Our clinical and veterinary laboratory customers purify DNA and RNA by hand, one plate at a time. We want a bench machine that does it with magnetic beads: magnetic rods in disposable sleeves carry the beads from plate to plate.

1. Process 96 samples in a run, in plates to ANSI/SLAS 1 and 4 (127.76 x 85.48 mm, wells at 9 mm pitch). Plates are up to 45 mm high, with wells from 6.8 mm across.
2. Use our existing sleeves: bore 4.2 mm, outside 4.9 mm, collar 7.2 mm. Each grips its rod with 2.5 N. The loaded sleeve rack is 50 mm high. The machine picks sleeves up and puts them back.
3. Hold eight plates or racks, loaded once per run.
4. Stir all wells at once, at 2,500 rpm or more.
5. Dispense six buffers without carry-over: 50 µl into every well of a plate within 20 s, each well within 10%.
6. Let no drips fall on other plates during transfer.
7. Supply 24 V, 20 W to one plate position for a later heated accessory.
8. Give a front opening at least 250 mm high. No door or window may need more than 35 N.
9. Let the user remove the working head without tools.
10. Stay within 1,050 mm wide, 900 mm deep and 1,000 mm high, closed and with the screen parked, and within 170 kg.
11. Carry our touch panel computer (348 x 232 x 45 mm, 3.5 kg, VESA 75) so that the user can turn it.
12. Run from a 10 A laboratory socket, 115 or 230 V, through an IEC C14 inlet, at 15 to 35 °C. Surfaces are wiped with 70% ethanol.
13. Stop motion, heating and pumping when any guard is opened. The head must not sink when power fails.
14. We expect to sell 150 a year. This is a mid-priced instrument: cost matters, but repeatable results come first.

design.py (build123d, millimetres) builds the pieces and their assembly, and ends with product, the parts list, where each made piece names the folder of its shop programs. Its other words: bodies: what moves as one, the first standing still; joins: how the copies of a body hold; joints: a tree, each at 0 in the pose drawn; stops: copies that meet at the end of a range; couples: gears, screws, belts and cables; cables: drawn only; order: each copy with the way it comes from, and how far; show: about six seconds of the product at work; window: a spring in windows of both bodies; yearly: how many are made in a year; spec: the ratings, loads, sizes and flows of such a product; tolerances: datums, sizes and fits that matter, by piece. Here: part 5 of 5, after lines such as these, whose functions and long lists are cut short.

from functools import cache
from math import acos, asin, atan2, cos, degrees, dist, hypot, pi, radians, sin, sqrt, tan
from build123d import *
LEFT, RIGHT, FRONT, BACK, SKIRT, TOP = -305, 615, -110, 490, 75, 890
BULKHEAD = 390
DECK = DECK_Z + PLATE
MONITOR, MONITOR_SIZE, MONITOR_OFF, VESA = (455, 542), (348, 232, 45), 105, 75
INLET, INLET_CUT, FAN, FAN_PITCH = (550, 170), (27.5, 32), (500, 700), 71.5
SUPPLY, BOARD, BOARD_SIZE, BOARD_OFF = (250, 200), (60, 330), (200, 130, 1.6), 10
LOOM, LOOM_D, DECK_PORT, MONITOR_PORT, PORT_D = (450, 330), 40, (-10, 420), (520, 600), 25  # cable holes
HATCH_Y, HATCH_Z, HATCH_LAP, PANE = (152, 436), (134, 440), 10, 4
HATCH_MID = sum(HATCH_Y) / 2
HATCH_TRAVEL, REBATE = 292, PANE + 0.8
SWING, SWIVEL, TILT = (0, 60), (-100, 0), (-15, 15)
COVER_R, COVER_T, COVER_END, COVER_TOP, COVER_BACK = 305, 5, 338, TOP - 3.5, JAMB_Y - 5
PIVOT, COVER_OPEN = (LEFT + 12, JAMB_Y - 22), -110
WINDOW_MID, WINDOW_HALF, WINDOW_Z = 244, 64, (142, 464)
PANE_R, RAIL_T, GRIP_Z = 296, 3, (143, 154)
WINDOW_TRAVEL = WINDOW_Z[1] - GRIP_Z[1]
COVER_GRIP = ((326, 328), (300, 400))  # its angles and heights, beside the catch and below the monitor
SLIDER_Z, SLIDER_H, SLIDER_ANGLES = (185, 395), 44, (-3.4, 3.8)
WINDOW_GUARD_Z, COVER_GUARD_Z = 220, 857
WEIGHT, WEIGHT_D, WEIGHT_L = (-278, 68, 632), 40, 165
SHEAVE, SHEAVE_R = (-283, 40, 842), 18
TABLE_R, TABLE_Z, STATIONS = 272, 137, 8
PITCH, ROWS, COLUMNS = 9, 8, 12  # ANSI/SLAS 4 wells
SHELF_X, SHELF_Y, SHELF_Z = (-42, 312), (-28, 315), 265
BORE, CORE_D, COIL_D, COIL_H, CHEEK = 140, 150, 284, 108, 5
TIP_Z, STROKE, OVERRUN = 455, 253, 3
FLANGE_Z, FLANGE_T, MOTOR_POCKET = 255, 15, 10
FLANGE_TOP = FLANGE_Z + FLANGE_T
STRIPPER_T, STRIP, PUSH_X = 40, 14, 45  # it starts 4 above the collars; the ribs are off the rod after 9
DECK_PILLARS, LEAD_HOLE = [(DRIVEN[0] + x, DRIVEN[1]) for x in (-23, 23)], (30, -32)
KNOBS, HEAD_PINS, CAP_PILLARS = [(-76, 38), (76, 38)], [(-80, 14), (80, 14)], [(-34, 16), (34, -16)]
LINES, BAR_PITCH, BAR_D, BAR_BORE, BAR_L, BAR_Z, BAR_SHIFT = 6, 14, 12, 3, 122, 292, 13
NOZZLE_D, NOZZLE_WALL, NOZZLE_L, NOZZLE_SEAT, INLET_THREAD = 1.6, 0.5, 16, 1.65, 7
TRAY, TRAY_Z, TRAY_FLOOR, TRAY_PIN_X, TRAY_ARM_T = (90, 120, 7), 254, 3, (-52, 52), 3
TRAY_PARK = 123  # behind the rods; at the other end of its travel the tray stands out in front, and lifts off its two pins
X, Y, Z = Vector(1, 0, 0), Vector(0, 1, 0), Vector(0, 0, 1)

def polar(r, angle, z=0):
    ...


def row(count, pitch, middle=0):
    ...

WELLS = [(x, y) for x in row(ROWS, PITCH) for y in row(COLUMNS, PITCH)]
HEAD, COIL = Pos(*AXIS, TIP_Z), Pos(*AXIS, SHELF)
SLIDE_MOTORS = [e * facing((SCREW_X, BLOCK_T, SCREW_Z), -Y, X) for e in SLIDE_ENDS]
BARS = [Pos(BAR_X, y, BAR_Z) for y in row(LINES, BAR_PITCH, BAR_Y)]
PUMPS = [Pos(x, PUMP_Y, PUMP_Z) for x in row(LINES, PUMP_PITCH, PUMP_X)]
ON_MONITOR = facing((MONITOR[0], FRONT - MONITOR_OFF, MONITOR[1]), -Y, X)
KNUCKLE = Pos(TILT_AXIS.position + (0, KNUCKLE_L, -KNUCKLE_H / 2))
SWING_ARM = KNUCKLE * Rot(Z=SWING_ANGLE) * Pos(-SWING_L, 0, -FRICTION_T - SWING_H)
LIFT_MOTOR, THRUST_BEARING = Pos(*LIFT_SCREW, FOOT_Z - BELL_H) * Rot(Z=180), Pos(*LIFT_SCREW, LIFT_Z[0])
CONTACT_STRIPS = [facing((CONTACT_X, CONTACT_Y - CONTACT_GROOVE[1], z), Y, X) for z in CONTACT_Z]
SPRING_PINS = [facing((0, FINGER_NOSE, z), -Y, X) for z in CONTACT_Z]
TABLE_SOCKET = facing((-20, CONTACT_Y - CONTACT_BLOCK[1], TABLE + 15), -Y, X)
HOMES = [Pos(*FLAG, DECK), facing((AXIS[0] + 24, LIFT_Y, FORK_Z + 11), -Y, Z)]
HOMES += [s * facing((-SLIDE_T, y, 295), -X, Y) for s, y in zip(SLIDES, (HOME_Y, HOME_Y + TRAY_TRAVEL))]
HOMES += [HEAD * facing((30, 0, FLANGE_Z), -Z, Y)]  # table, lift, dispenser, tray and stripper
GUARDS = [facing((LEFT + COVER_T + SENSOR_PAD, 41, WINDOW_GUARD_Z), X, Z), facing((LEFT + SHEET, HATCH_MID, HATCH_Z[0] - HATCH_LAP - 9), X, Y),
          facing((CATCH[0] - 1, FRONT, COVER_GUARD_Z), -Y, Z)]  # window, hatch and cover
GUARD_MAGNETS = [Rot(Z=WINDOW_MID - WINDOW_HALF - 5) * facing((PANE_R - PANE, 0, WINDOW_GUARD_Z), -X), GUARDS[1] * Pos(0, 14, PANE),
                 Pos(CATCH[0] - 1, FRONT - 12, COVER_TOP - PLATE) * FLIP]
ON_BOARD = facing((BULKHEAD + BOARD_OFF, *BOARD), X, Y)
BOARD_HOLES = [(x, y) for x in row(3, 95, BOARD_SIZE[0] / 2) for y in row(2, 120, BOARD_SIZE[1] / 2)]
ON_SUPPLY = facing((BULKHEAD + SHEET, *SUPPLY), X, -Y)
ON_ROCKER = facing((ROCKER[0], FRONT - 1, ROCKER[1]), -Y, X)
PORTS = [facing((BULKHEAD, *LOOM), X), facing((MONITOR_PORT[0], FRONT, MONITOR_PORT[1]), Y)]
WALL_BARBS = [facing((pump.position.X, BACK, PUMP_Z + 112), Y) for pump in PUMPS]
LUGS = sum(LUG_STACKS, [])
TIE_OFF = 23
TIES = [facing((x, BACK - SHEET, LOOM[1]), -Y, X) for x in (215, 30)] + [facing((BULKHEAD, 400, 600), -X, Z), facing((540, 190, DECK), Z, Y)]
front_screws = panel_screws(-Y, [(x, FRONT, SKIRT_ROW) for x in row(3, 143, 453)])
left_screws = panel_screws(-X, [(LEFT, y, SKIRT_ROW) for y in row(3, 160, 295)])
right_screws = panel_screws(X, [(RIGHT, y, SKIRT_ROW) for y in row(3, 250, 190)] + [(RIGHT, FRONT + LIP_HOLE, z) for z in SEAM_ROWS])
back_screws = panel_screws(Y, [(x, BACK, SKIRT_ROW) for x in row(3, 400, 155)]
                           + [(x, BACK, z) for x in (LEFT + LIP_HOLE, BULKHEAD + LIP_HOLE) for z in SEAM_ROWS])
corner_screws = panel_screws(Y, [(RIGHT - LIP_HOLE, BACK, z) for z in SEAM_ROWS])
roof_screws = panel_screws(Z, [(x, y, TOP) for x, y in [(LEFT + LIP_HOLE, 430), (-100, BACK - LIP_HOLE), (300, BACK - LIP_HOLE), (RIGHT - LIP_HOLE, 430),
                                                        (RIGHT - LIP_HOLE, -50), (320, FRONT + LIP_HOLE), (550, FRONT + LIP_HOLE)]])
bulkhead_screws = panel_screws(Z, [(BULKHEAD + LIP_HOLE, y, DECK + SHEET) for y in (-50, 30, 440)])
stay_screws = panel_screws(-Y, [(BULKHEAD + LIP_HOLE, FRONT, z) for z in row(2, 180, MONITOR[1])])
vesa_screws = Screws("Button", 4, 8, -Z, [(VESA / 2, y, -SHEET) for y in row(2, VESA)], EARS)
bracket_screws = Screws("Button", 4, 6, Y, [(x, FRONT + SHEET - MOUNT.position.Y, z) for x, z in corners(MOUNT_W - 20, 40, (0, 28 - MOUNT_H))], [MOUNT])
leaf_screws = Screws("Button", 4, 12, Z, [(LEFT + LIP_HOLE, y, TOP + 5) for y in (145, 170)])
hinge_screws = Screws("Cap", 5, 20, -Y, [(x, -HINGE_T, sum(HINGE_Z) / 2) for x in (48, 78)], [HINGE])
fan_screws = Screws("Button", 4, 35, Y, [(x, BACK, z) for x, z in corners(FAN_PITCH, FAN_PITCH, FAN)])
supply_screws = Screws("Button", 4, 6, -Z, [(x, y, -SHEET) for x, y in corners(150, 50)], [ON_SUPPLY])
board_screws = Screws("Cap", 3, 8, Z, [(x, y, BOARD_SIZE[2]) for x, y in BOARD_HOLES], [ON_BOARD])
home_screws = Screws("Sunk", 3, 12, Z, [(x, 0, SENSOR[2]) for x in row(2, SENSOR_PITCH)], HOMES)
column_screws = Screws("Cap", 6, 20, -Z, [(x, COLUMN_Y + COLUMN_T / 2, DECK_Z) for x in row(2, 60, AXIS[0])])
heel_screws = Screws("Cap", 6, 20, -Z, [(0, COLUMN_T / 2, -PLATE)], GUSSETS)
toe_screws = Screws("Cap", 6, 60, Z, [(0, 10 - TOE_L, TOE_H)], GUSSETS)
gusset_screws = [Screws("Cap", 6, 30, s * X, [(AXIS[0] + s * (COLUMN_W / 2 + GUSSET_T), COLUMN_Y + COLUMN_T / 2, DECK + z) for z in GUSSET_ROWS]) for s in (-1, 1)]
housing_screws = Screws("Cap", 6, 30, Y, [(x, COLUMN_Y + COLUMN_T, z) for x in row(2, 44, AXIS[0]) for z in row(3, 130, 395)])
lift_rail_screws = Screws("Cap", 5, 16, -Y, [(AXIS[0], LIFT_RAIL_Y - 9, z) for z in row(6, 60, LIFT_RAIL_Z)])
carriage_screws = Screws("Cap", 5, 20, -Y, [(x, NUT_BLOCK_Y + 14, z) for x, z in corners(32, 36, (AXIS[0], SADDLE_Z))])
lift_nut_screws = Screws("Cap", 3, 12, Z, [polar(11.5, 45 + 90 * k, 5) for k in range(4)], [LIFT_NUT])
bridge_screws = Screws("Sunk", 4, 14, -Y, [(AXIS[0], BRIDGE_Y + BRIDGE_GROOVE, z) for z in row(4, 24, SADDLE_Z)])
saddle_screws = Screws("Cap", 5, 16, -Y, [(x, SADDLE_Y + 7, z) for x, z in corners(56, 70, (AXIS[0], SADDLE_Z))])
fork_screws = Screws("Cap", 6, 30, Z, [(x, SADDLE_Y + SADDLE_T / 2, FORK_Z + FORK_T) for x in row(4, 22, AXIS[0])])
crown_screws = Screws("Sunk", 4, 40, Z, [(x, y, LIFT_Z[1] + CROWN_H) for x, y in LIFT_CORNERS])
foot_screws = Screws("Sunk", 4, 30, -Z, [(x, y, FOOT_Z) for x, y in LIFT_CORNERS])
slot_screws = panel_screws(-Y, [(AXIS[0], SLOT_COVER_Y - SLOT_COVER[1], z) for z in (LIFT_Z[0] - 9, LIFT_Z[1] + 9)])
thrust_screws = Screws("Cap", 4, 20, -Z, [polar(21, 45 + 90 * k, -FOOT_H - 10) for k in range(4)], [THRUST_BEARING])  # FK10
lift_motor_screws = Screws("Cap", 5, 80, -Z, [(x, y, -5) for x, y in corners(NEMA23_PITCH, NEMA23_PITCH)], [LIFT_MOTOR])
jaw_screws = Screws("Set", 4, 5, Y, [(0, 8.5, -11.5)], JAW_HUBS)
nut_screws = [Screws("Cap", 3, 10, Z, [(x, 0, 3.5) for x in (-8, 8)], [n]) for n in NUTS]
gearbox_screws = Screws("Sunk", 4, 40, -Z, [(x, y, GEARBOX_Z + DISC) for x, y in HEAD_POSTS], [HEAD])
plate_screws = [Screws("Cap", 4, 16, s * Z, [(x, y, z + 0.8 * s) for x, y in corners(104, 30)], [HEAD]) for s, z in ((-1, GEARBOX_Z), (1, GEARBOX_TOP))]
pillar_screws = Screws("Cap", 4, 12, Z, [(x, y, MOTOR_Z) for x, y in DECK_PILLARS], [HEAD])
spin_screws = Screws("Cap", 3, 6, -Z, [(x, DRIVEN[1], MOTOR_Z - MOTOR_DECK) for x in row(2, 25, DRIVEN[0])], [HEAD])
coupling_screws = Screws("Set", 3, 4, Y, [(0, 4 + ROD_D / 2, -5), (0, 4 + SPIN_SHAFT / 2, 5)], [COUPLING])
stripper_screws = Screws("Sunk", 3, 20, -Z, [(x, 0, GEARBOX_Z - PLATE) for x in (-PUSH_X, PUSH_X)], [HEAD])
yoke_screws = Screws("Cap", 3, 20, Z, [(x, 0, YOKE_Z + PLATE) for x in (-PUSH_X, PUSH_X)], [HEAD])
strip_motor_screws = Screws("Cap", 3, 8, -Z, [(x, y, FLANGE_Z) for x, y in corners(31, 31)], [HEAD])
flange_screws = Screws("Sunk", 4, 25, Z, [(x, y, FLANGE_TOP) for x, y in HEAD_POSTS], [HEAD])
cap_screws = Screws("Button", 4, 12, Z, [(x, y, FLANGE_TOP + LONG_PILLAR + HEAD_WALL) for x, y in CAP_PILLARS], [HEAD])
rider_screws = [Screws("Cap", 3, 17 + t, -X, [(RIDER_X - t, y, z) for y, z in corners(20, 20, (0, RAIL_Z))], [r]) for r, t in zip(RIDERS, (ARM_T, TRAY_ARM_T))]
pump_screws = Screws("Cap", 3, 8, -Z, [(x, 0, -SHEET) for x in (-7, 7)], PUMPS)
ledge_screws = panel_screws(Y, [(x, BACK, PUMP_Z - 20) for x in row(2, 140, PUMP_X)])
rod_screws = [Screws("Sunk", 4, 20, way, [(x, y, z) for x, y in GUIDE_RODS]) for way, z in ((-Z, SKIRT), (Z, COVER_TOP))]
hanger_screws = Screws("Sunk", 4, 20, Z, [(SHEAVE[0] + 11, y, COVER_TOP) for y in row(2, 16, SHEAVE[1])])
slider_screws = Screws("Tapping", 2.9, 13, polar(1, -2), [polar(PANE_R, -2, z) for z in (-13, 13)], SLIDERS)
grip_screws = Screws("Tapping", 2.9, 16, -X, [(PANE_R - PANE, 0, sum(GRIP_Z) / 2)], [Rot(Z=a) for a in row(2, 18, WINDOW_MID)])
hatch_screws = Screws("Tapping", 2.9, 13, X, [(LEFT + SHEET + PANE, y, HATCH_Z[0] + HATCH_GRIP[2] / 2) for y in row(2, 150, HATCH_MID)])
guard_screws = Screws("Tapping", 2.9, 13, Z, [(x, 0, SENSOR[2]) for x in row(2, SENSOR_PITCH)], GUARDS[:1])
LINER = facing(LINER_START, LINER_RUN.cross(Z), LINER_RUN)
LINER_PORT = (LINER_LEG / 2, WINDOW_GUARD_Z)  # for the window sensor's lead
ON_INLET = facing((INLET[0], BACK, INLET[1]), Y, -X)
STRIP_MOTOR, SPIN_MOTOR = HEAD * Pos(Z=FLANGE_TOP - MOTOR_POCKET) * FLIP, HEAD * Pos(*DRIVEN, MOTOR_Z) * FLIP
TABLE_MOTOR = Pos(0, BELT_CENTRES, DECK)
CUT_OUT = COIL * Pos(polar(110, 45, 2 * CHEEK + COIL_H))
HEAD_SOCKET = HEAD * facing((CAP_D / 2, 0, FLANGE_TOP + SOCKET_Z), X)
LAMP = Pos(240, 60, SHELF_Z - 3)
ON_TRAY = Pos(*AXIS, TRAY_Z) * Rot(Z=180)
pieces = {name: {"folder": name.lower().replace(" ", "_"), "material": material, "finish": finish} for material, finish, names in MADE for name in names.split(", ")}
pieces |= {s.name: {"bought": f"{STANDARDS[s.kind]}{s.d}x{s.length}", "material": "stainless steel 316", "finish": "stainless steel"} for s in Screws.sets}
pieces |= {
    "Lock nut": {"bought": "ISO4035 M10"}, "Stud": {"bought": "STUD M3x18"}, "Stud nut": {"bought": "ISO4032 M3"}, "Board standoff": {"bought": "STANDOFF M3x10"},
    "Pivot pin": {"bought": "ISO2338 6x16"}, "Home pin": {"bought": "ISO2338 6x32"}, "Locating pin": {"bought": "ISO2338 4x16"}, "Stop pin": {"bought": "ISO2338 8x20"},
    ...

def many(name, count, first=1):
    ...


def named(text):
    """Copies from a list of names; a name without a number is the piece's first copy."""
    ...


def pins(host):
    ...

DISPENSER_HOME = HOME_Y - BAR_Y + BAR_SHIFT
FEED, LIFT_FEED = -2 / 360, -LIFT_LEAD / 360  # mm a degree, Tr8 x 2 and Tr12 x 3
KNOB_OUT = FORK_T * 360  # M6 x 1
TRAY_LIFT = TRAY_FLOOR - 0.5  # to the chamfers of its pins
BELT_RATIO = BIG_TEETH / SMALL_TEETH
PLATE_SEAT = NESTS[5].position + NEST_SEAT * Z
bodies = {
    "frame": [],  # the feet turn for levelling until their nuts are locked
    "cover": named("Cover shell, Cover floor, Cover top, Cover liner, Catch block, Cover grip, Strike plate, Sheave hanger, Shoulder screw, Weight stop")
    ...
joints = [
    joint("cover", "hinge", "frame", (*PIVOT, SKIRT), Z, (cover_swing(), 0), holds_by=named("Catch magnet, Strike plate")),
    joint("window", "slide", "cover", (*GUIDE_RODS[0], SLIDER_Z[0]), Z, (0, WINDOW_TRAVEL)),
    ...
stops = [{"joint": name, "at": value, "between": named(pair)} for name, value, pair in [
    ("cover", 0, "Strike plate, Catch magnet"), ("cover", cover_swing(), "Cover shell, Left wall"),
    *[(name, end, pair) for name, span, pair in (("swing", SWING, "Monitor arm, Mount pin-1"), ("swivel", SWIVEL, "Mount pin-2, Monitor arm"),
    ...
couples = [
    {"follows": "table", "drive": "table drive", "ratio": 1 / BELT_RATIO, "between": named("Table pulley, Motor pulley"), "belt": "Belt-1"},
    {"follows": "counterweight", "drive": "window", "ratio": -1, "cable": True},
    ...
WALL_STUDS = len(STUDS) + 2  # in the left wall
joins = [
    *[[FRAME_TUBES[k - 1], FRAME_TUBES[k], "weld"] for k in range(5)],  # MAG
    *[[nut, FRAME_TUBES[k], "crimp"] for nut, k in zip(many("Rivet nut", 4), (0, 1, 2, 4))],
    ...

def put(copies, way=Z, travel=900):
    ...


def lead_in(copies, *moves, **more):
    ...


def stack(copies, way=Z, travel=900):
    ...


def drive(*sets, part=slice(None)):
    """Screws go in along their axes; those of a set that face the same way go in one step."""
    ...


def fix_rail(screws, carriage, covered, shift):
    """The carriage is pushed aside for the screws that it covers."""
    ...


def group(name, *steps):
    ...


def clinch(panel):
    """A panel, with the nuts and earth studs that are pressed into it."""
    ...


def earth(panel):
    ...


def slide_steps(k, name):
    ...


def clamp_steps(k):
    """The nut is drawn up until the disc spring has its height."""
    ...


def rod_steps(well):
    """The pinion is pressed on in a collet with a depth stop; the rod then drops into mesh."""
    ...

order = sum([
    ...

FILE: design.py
    group("linear unit", put("Lift housing"),
          group("lift guide", put("Lift rail, Lift carriage"), put("Nut block", -Y), drive(carriage_screws), put("Lift nut"), drive(lift_nut_screws)), put("@lift guide"),
          fix_rail(lift_rail_screws, named("Lift carriage, Nut block, Lift nut") + carriage_screws.copies + lift_nut_screws.copies, slice(4, 6), -120 * Z),
          put(many("Stop pin", 2), -X), put(many("Stop pin", 2, 3), X), put("Lift spindle"), put("Lift foot", -Z), drive(foot_screws),
          put("Thrust bearing, Thrust bearing rings", -Z), put("Spindle lock nut", -Z), drive(thrust_screws),
          put("Jaw hub-1, Jaw spider, Jaw hub-2", -Z), put("Coupling housing", -Z), put("Lift motor, Lift motor shaft", -Z), drive(lift_motor_screws, jaw_screws),
          group("crown", put("Column crown"), put("Spindle bush-3", -Z)), put("@crown"), drive(crown_screws),
          put("Bridge plate, Sensor-2", -Y), drive(bridge_screws), drive(home_screws, part=slice(2, 4)), put("Slot cover", -Y), drive(slot_screws),
          group("saddle", put("Saddle"), put(pins("Saddle"))), put("@saddle", -Y), drive(saddle_screws),
          group("fork", put("Fork"), put(pins("Fork"))), lead_in("@fork", 15 * Z, -300 * Y), drive(fork_screws)),
    group("lift", put("Column"), put("@linear unit", -Y), drive(housing_screws), put("Gusset-1", -X), put("Gusset-2", X), drive(*gusset_screws)),
    lead_in("@lift", 35 * Z, 600 * Y), drive(column_screws, heel_screws),
    *[lead_in(screw, 70 * Z, 22 * Y, 600 * s * X) for screw, s in zip(toe_screws.copies, (-1, 1))],
    # The gearbox is built upside down, so that the second plate goes on over the rods' points
    group("head", put("Bearing plate-2"), *[rod_steps(w) for w in WELLS],
          group("gear case", put("Gear case"), put(many("Case dowel", 2) + many("Head post", 4)), drive(gearbox_screws)), stack("@gear case, Bearing plate-1", -Z),
          put(many("Washer", 4), -Z), put(many("Washer", 4, 5)), drive(*plate_screws),
          group("stripper", put("Stripper"), put(many("Push rod", 2)), drive(stripper_screws)), put("@stripper", -Z),
          put(many("Yoke stop", 2)), stack("Yoke, Lead nut"), drive(yoke_screws, nut_screws[0]), put("Head housing"),
          group("head top", put("Head flange"), put("Stripper motor, Stripper spindle"), drive(strip_motor_screws), put("Sensor-5", -Z), drive(home_screws, part=slice(8, 10))),
          put("@head top"), drive(flange_screws), put(many("Short pillar", 2)), put("Coupling"),
          group("spin drive", put("Motor deck"), put("Spin motor, Spin motor shaft"), drive(spin_screws)), put("@spin drive"), drive(pillar_screws, coupling_screws),
          put(many("Long pillar", 2)), group("cap", put("Head cap"), put("Head socket", X), put("Socket nut", -X, 30)), put("@cap"), drive(cap_screws)),
    lead_in("@head", 10 * Z, -600 * Y), put(many("Star knob", 2)),
    group("trough", put("Trough"), put("Trough end-1", -X), put("Trough end-2", X), put("Trough rim")), lead_in("@trough", 10 * Z, -600 * X),
    group("left wall", clinch("Left wall"), put(many("Stud", WALL_STUDS), -X), stack("Hatch pane, Hatch strike, Hatch catch, Guard sensor-2, Guard magnet-2", X),
          put("Hatch grip", -X), drive(hatch_screws), put(many("Hatch guide", 2), X), put(many("Stud nut", WALL_STUDS), X)),
    put("@left wall", -X), drive(left_screws),
    group("electrics", clinch("Bulkhead"), put(many("Board standoff", len(BOARD_HOLES)) + ["Cable tie-3"], -X), earth("Bulkhead"),
          put("Power supply, Control board, Loom grommet", X), drive(supply_screws, board_screws), slide_steps(1, "Tray"),
          group("tray arm", put("Tray arm"), put(many("Tray pin", 2))), put("@tray arm", -X), drive(rider_screws[1])),
    put("Spill dam"), lead_in("@electrics", 7 * Z, 600 * X), drive(bulkhead_screws), put("Cable tie-4"), lead_in("Drip tray", 3.5 * Z, -600 * Y),
    group("back wall", clinch("Back wall"), earth("Back wall"), put(many("Wall barb", LINES) + ["Mains inlet-1"], Y),
          put(many("Barb nut", LINES) + named("Fan, Cable tie-1, Cable tie-2"), -Y), drive(fan_screws), put(many("Fan nut", 4), -Y),
          group("pumps", clinch("Pump ledge"), put(many("Pump", LINES)), drive(pump_screws)), put("@pumps", -Y), drive(ledge_screws)),
    put("@back wall", Y), drive(back_screws),
    group("mount", stack("Monitor bracket, Mount pin-1, Friction washer-1, Monitor arm, Friction washer-2"), clamp_steps(0)),
    group("front panel", clinch("Front panel"), earth("Front panel"), put(many("Stud", 2, WALL_STUDS + 1), Y), put("Guard sensor-3", -Y),
          put(many("Stud nut", 2, WALL_STUDS + 1), -Y), put("@mount", -Y), drive(bracket_screws)),
    put("@front panel", -Y), drive(front_screws, stay_screws), put("Badge, Switch plate, Catch magnet, Grommet", -Y), put("Switch housing, Switch rocker", -Y),
    group("monitor", put("Monitor knuckle"), put("Mount pin-2", -Z), stack("Tilt pin, Friction washer-5, Monitor ear-1", X), stack("Friction washer-6, Monitor ear-2", -X),
          clamp_steps(2), put("Monitor, Screen", -Y), drive(vesa_screws)),
    put("Friction washer-4", Z, 20), lead_in("@monitor", 20 * Z, -400 * Y), put("Friction washer-3", -Z, 20), clamp_steps(1),
    *[group(panel.lower(), clinch(panel), earth(panel)) for panel in ("Right wall", "Roof")],
    put("@right wall", X), drive(right_screws, corner_screws), put("@roof"), drive(roof_screws),
    group("lower pivot", stack("Hinge block, Pivot pin-1")), put("@lower pivot", -Y), drive(hinge_screws),
    group("cover", stack("Cover floor, Cover shell"), put("Pivot bush-1", -Z), put("Catch block"), put("Cover grip", polar(1, sum(COVER_GRIP[0]) / 2)), put("Strike plate", Y),
          stack("Sensor pad, Guard sensor-1", X, 30), drive(guard_screws),
          put(many("Guide rod", 3)), drive(rod_screws[0]), put("Stop sleeve-1, Stop sleeve-2, Weight stop"), put("Counterweight"),
          group("window", put("Window pane"), put("Window rail"), stack("Window slider-1, Window slider-2, Window slider-3, Window slider-4"), drive(slider_screws)),
          put("@window"), put("Window grip", polar(1, WINDOW_MID)), drive(grip_screws), put("Guard magnet-1", GUARD_MAGNETS[0].z_axis.direction, 10),
          group("cover top", put("Cover top"), put("Pivot bush-2"), group("hanger", put("Sheave hanger"), put(pins("Sheave hanger"), -X)),
                stack("@hanger, Guard magnet-3", -Z), drive(hanger_screws), stack("Sheave, Shoulder screw", -X)),
          put("Cover liner", Y), put("@cover top"), drive(rod_screws[1])),
    lead_in("@cover", 8 * Z, -700 * X, turn={"at": [*PIVOT, 0], "axis": [0, 0, 1], "angle": COVER_OPEN}),
    group("upper pivot", stack("Hinge leaf, Pivot pin-2")), put("@upper pivot"), drive(leaf_screws),
], [])


# ---- Leads, tubes and the window's cord
def run(d, finish, *points):
    """A line through points; a point on a moving body is given as (body, point)."""
    on = [p if isinstance(tuple(p)[0], str) else ("frame", p) for p in points]
    places = [Vector(p) for _, p in on]
    legs = [(b - a).normalized() for a, b in zip(places, places[1:])]
    ways = [(a + b).normalized() for a, b in zip(legs[:1] + legs, legs + legs[-1:])]
    return {"d": d, "finish": finish, "through": [[body, list(p), list(way)] for (body, _), p, way in zip(on, places, ways)]}


def on(place, x, y, z):
    return (place * Pos(x, y, z)).position


def plug(place, x, y, z, off=25):
    """A terminal, and the point in front of it."""
    return [on(place, x, y, z), on(place, x, y, z + off)]


MOTORS = ("table", "lift", "dispenser", "tray", "stripper")
SMALL_LOADS = ["monitor", "fan", "lamp", "heater", *[f"pump{k}" for k in range(LINES)]]
TERMINALS = {name: (x, 14) for name, x in (("supply", 14), ("cut-out", 36), ("coil", 50), ("spin", 84), *zip(SMALL_LOADS, row(len(SMALL_LOADS), 9, 143.5)))}
TERMINALS |= {name: (x, 113) for name, x in zip(MOTORS, row(5, 32, 82))}
TERMINALS |= {name: (182, y) for name, y in zip(["sashes", "cover", *[f"home_{name}" for name in MOTORS]], row(7, 9, 87))}


def from_board(terminal, *points, d=5, pole=0):
    x, y = TERMINALS[terminal]
    return run(d, "grey rubber", *plug(ON_BOARD, x + 5 * pole, y, BOARD_SIZE[2], 35), *points)

def to_wet_side(terminal, *points, d=4, pole=0):
    return from_board(terminal, *[(BULKHEAD + x, LOOM[0], LOOM[1] + 5 * pole) for x in (40, 0, -30)], *points, d=d, pole=pole)


def in_head(d, finish, *points):
    return run(d, finish, *[("lift", p) for p in (on(HEAD_SOCKET, 0, 0, -15), *points)])


def supply_terminal(k):
    return plug(ON_SUPPLY, 104, row(9, 9.5)[k], 22)


*BEHIND_LIFT, HEAD_TIE, MAINS_TIE = [on(tie, 0, 0, TIE_OFF) for tie in TIES]
UNDER_DECK = [(*DECK_PORT, z) for z in (200, DECK, 80)]
EARTH_ENDS = [plug(lug, 12, 0, 4) for lug in LUGS]
WIRES = ((0, -1, "brown plastic"), (1, 1, "blue plastic"))
CORD_Y = row(2, 2 * SHEAVE_R, SHEAVE[1])
cables = [
    *[run(2.5, colour, *plug(ON_INLET, 7 * s, 3, -32, -25), MAINS_TIE - 3 * s * X, *plug(ON_ROCKER, 5.5 * s, -5, -26, -25)[::-1]) for k, s, colour in WIRES],
    *[run(2.5, colour, *plug(ON_ROCKER, 5.5 * s, 5, -26, -25), *supply_terminal(k)[::-1]) for k, s, colour in WIRES],
    run(2.5, "green-yellow plastic", *plug(ON_INLET, 0, 7, -32, -25), (470, 130, 150), *EARTH_ENDS[0][::-1]),
    *[run(2.5, "green-yellow plastic", *start, *end[::-1]) for start, end in zip(EARTH_ENDS[1:7], [supply_terminal(2), *EARTH_ENDS[7:]])],
    *[run(3, colour, *supply_terminal(k), *plug(ON_BOARD, TERMINALS["supply"][0] + x, TERMINALS["supply"][1], BOARD_SIZE[2])[::-1])
      for k, x, colour in ((8, 0, "red plastic"), (4, 5, "black plastic"))],
    from_board("fan", (FAN[0], BACK - 15, FAN[1] - 80), (FAN[0], BACK - 15, FAN[1] - 40), d=4),
    from_board("monitor", *[on(PORTS[1], 0, 0, z) for z in (40, 0, -20)], ("swing", on(SWING_ARM, -30, 30, 115)), ("swivel", on(KNUCKLE, 20, 15, 120)),
               *[("tilt", p) for p in plug(ON_MONITOR, -40, 75, 0, -25)[::-1]], d=7),  # 24 V and the USB leads as one
    # The cut-out has leads of its own, so that the winding keeps its diode when it opens
    to_wet_side("cut-out", (230, 320, 399), (215, 260, 399), on(CUT_OUT, 0, 8, 8), d=3),
    to_wet_side("cut-out", (240, 320, 399), (235, 235, 399), on(CUT_OUT, 8, 0, 8), d=3, pole=1),
    to_wet_side("coil", (240, 320, 375), on(COIL, *polar(COIL_D / 2, 60, COIL_H - 5)), d=3),
    to_wet_side("coil", (240, 320, 290), on(COIL, *polar(COIL_D / 2, 60, 15)), d=3, pole=1),
    to_wet_side("lift", *BEHIND_LIFT, *UNDER_DECK, *plug(LIFT_MOTOR * Rot(Y=90), 50, 0, 28.2)[::-1]),
    # The leads of the head's two motors and of its sensor share one sheath at the plug
    to_wet_side("stripper", HEAD_TIE - 3 * Y, (320, 300, 800), ("lift", on(HEAD_SOCKET, 0, 0, 80)), ("lift", on(HEAD_SOCKET, 0, 0, 40)), d=6),
    to_wet_side("spin", HEAD_TIE + 3 * Y, (326, 300, 800), ("lift", on(HEAD_SOCKET, 0, 0, 86)), ("lift", on(HEAD_SOCKET, 0, 0, 40)), d=6),
    in_head(4, "grey rubber", on(STRIP_MOTOR, 33, 0, -55), on(STRIP_MOTOR, 21, 0, -34)),
    in_head(3, "grey rubber", on(HEAD, 22, -12, FLANGE_TOP + 60), on(HEAD, 24, -28, FLANGE_TOP + 40),
            *[on(HEAD, *LEAD_HOLE, z) for z in (FLANGE_TOP + 15, FLANGE_TOP, FLANGE_Z, FLANGE_Z - 4)], on(HOMES[4], -14, 0, 4)),
    *[in_head(1.5, colour, on(SPIN_MOTOR, 20, 22, -64), on(SPIN_MOTOR, 13 * s, 0, -63)) for k, s, colour in WIRES],
    to_wet_side("table", *BEHIND_LIFT, *UNDER_DECK, *plug(TABLE_MOTOR * Rot(X=-90), 0, 45, 28.2)[::-1]),
    to_wet_side("dispenser", *BEHIND_LIFT, *plug(SLIDE_MOTORS[0], 0, 0, -34, -25)[::-1]),
    to_wet_side("tray", *plug(SLIDE_MOTORS[1], 0, 0, -34, -25)[::-1]),
    to_wet_side("lamp", (265, 330, SHELF_Z - 4), on(LAMP, 0, 90, 0), on(LAMP, 0, 50, 1)),
    *[to_wet_side("heater", *BEHIND_LIFT, *[(25 + 3 * k, y, SHELF_Z - 5) for y in (335, 320, 85, 70)], (19 + 3 * k, 0, 225), (15 + 2 * k, -12, 190),
                  on(pin, 11, 0, -9), on(pin, 0.7, 0, -9), d=2, pole=k / 2) for k, pin in enumerate(SPRING_PINS)],
    *[run(1.2, colour, *[("table", p) for p in (on(TABLE_SOCKET, *polar(1.7, 120 * k - 90, -15)), on(CONTACT_STRIPS[k], -22, 0, 4), on(CONTACT_STRIPS[k], -19, 0, 2))])
      for k, _, colour in WIRES],
    *[to_wet_side(f"pump{k}", *BEHIND_LIFT, (0, 481, 225), (-10, 481, 214), on(pump, 16, 19, 43), on(pump, 6, 18, 41), on(pump, 0, 11, 40))
      for k, pump in enumerate(PUMPS)],
    to_wet_side("home_table", *BEHIND_LIFT, (30, 345, DECK + 20), *[(30, y, DECK + 5) for y in (330, 315)], on(HOMES[0], 30, 10, 4), on(HOMES[0], 14, 0, 4)),
    to_wet_side("home_lift", (230, 420, 600), *[on(HOMES[1], *p) for p in ((30, -45, -20), (45, -20, 4), (30, 0, 4), (14, 0, 4))]),
    to_wet_side("home_dispenser", *BEHIND_LIFT, (-51, 360, 290), on(HOMES[2], 40, 0, 4), on(HOMES[2], 14, 0, 4)),
    to_wet_side("home_tray", on(HOMES[3], 90, 0, 8), on(HOMES[3], 40, 0, 4), on(HOMES[3], 14, 0, 4)),
    to_wet_side("sashes", *BEHIND_LIFT, (0, 442, 135), (-15, 440, 120), (-30, 440, 118), (-270, 420, 114), on(GUARDS[1], 40, 0, 4), on(GUARDS[1], 14, 0, 4)),
    run(4, "grey rubber", on(GUARDS[1], -14, 0, 4), (-278, 170, 115), (-272, 135, 190),
        *[("cover", p) for p in (on(LINER, *LINER_PORT, -8), on(LINER, *LINER_PORT, 10), on(GUARDS[0], 0, -25, 2), on(GUARDS[0], 0, -7, 4))]),
    to_wet_side("cover", (350, 400, COVER_GUARD_Z - 18), *[(375, y, COVER_GUARD_Z) for y in (380, 365, 350, -25, -40)], *[on(GUARDS[2], 0, y, z) for y, z in ((10, -30), (22, -10), (18, 4), (7, 4))]),
    *[run(4.5, "black rubber", *plug(barb, 0, 0, -6, -10), *plug(pump, 0, 4.5, 64, 30)[::-1]) for barb, pump in zip(WALL_BARBS, PUMPS)],
    *[run(4.5, "clear", *plug(pump, 0, -4.5, 64, 150), on(pump, -25, -180, 400), *[("dispenser", p) for p in plug(bar, 0, 0, 37, 75)[::-1]])
      for pump, bar in zip(PUMPS, BARS)],
    # The cord's swaged M4 ends screw into the slider and the counterweight; they are left off
    run(1.2, "stainless steel", *[("window", (SHEAVE[0], CORD_Y[0], SLIDER_Z[1] + SLIDER_H / 2 + up)) for up in (0, 10)],
        *[("cover", Vector(SHEAVE) + (0, y, z)) for y, z, _ in (polar(SHEAVE_R, a) for a in (180, 170, 135, 90, 45, 10, 0))],
        *[("counterweight", (SHEAVE[0], CORD_Y[1], WEIGHT[2] + WEIGHT_L + up)) for up in (10, 0)]),
]


def act(name, joint, span, grip, point, by, curve):
    return {"act": name, "joint": joint, "from": span[0], "to": span[1], "grip": named(grip)[0], "at": list(point), "hold": "Deck-1",
            "by": by, "curve": curve, "source": "worked"}


WINDOW_LIP = polar(COVER_R + 10, WINDOW_MID, GRIP_Z[0])
COVER_PULL = polar(COVER_R + 10, COVER_GRIP[0][1], sum(COVER_GRIP[1]) / 2)
WINDOW_DRAG = [named("Window slider, Guide rod"), named("Sheave, Shoulder screw"), "Counterweight-1"]
SLEEVE_FORCE = 2.5 * len(WELLS)
spec = {
    "size": [None, None, 900], "grams": 140000, "volts": 230, "watts": 450, "rpm": 3000, "range_c": [15, 35],
    "mates": [["Nest tray-1", "SBS nest"], ["Bearing plate-1", "pitch 9"], ["Manifold-1", "pitch 9"], ["Monitor-1", "VESA 75"]],
    "wetted": named("Manifold, Nozzle, Inlet port, Check valve, Bar stud, Pump, Wall barb, Trough, Trough end, Drip tray"), "meets": ["water", "ethanol"],
    "flows": [{"of": "water", "bar": 0.5, "in": list(on(BARS[0], 0, 0, 41)), "out": list(on(BARS[0], 5.5 * PITCH, 0, -NOZZLE_L)), "bore": 0.55}],
    "work": [{"drive": "lift drive", "by": "motor", "out": "lift", "travel": STROKE, "newtons": SLEEVE_FORCE, "rated": 1200},  # takes up 96 sleeves
             {"drive": "stripper drive", "by": "motor", "out": "stripper", "travel": STRIP, "newtons": SLEEVE_FORCE, "rated": 420}],
    "loads": [{"on": "Bearing plate-1", "newtons": SLEEVE_FORCE, "way": [0, 0, 1]}],
    "acts": [
        act("key press", "rocker", (0, 16), "Switch rocker", on(ON_ROCKER, 0, 10, 6.5), ["Switch housing-1"], [[0, 0], [6, 5], [9, 0], [16, 3]]),
        act("sash open", "window", (0, WINDOW_TRAVEL), "Window grip", WINDOW_LIP, WINDOW_DRAG, [[0, 0], [2, 9], [10, 7], [WINDOW_TRAVEL, 7]]),
        act("plate in nest", "plate", (100, 0), "Elution plate", PLATE_SEAT + 10 * Z, [named("Elution plate, Nest tray-6"), "Nest spring-6"], [[100, -0.5], [7, -0.5], [5, 5], [3, 4], [0, 4]]),
        act("sash close", "window", (WINDOW_TRAVEL, 0), "Window grip", WINDOW_LIP, WINDOW_DRAG, [[WINDOW_TRAVEL, 0], [WINDOW_TRAVEL - 2, 16], [10, 13], [0, 13]]),
        act("side hatch open", "hatch", (0, HATCH_TRAVEL), "Hatch grip", (LEFT - 7, HATCH_MID, HATCH_Z[0]),
            [named("Hatch guide, Hatch pane"), "Hatch catch-1"], [[0, 6], [HATCH_TRAVEL - 5, 6], [HATCH_TRAVEL, -14]]),
        act("drip tray lift", "drip tray", (0, TRAY_LIFT), "Drip tray", on(ON_TRAY, TRAY_PIN_X[1], TRAY[1] / 2 + 20, 0), [named("Drip tray, Tray pin")], [[0, 0.8], [TRAY_LIFT, 0.8]]),
        act("door", "cover", (0, COVER_OPEN), "Cover grip", COVER_PULL, ["Catch magnet-1"], [[0, 18], [-0.5, 3], [-2, 1], [COVER_OPEN, 1]]),
        act("monitor swing", "swing", SWING, "Monitor", on(ON_MONITOR, -MONITOR_SIZE[0] / 2, 0, 35), [named("Friction washer-1, Monitor arm"), "Disc spring-1", "Disc spring-4"],
            [[end, 25] for end in SWING]),
        act("monitor swivel", "swivel", SWIVEL[::-1], "Monitor", on(ON_MONITOR, MONITOR_SIZE[0] / 2, 0, 35), [named("Friction washer-4, Monitor arm"), "Disc spring-2", "Disc spring-5"],
            [[end, 34] for end in SWIVEL[::-1]]),
        act("monitor tilt", "tilt", (0, TILT[0]), "Monitor", on(ON_MONITOR, 0, MONITOR_SIZE[1] / 2, 35), [named("Friction washer-5, Monitor knuckle"), "Disc spring-3"],
            [[0, 36], [TILT[0], 36]]),
        *[act("head knob loosen", f"knob {k}", (0, KNOB_OUT), f"Star knob-{k}", on(HEAD, x, y, FLANGE_TOP + 16), [named(f"Star knob-{k}, Head flange")],
              [[0, 1500], [30, 20], [KNOB_OUT, 10]]) for k, (x, y) in enumerate(KNOBS, 1)],
    ],
}

INDEX = 360 / STATIONS * BELT_RATIO  # the motor's turn for one station
product = {
    "name": "Magnetic-rod nucleic acid extractor, 96 samples", "yearly": 150,
    "pieces": pieces, "bodies": bodies, "joins": joins, "joints": joints, "stops": stops, "couples": couples, "cables": cables, "order": order, "spec": spec,
    "tolerances": {"together": [["Column", "Deck"]]},  # the lift is set over the coil's bore, then dowelled from below
    "show": [
        {"move": {"rocker": 16, "window": WINDOW_TRAVEL, "swing": 45, "swivel": -60, "tilt": -10}, "seconds": 0.8},
        {"light": True, "seconds": 0.2},
        {"move": {"window": 0}, "seconds": 0.6},
        {"move": {"table drive": 2 * INDEX, "dispenser drive": DISPENSER_HOME / FEED}, "seconds": 0.8},
        {"move": {"dispenser drive": -DISPENSER_HOME / FEED}, "seconds": 0.7},
        {"move": {"table drive": 0, "tray drive": TRAY_PARK / FEED, "cover": COVER_OPEN}, "seconds": 1},
        {"move": {"lift drive": -STROKE / LIFT_FEED}, "seconds": 0.7},
        {"move": {"spin": 720}, "seconds": 0.4, "steady": True},
        {"move": {"lift drive": 0}, "seconds": 0.6},
    ],
}
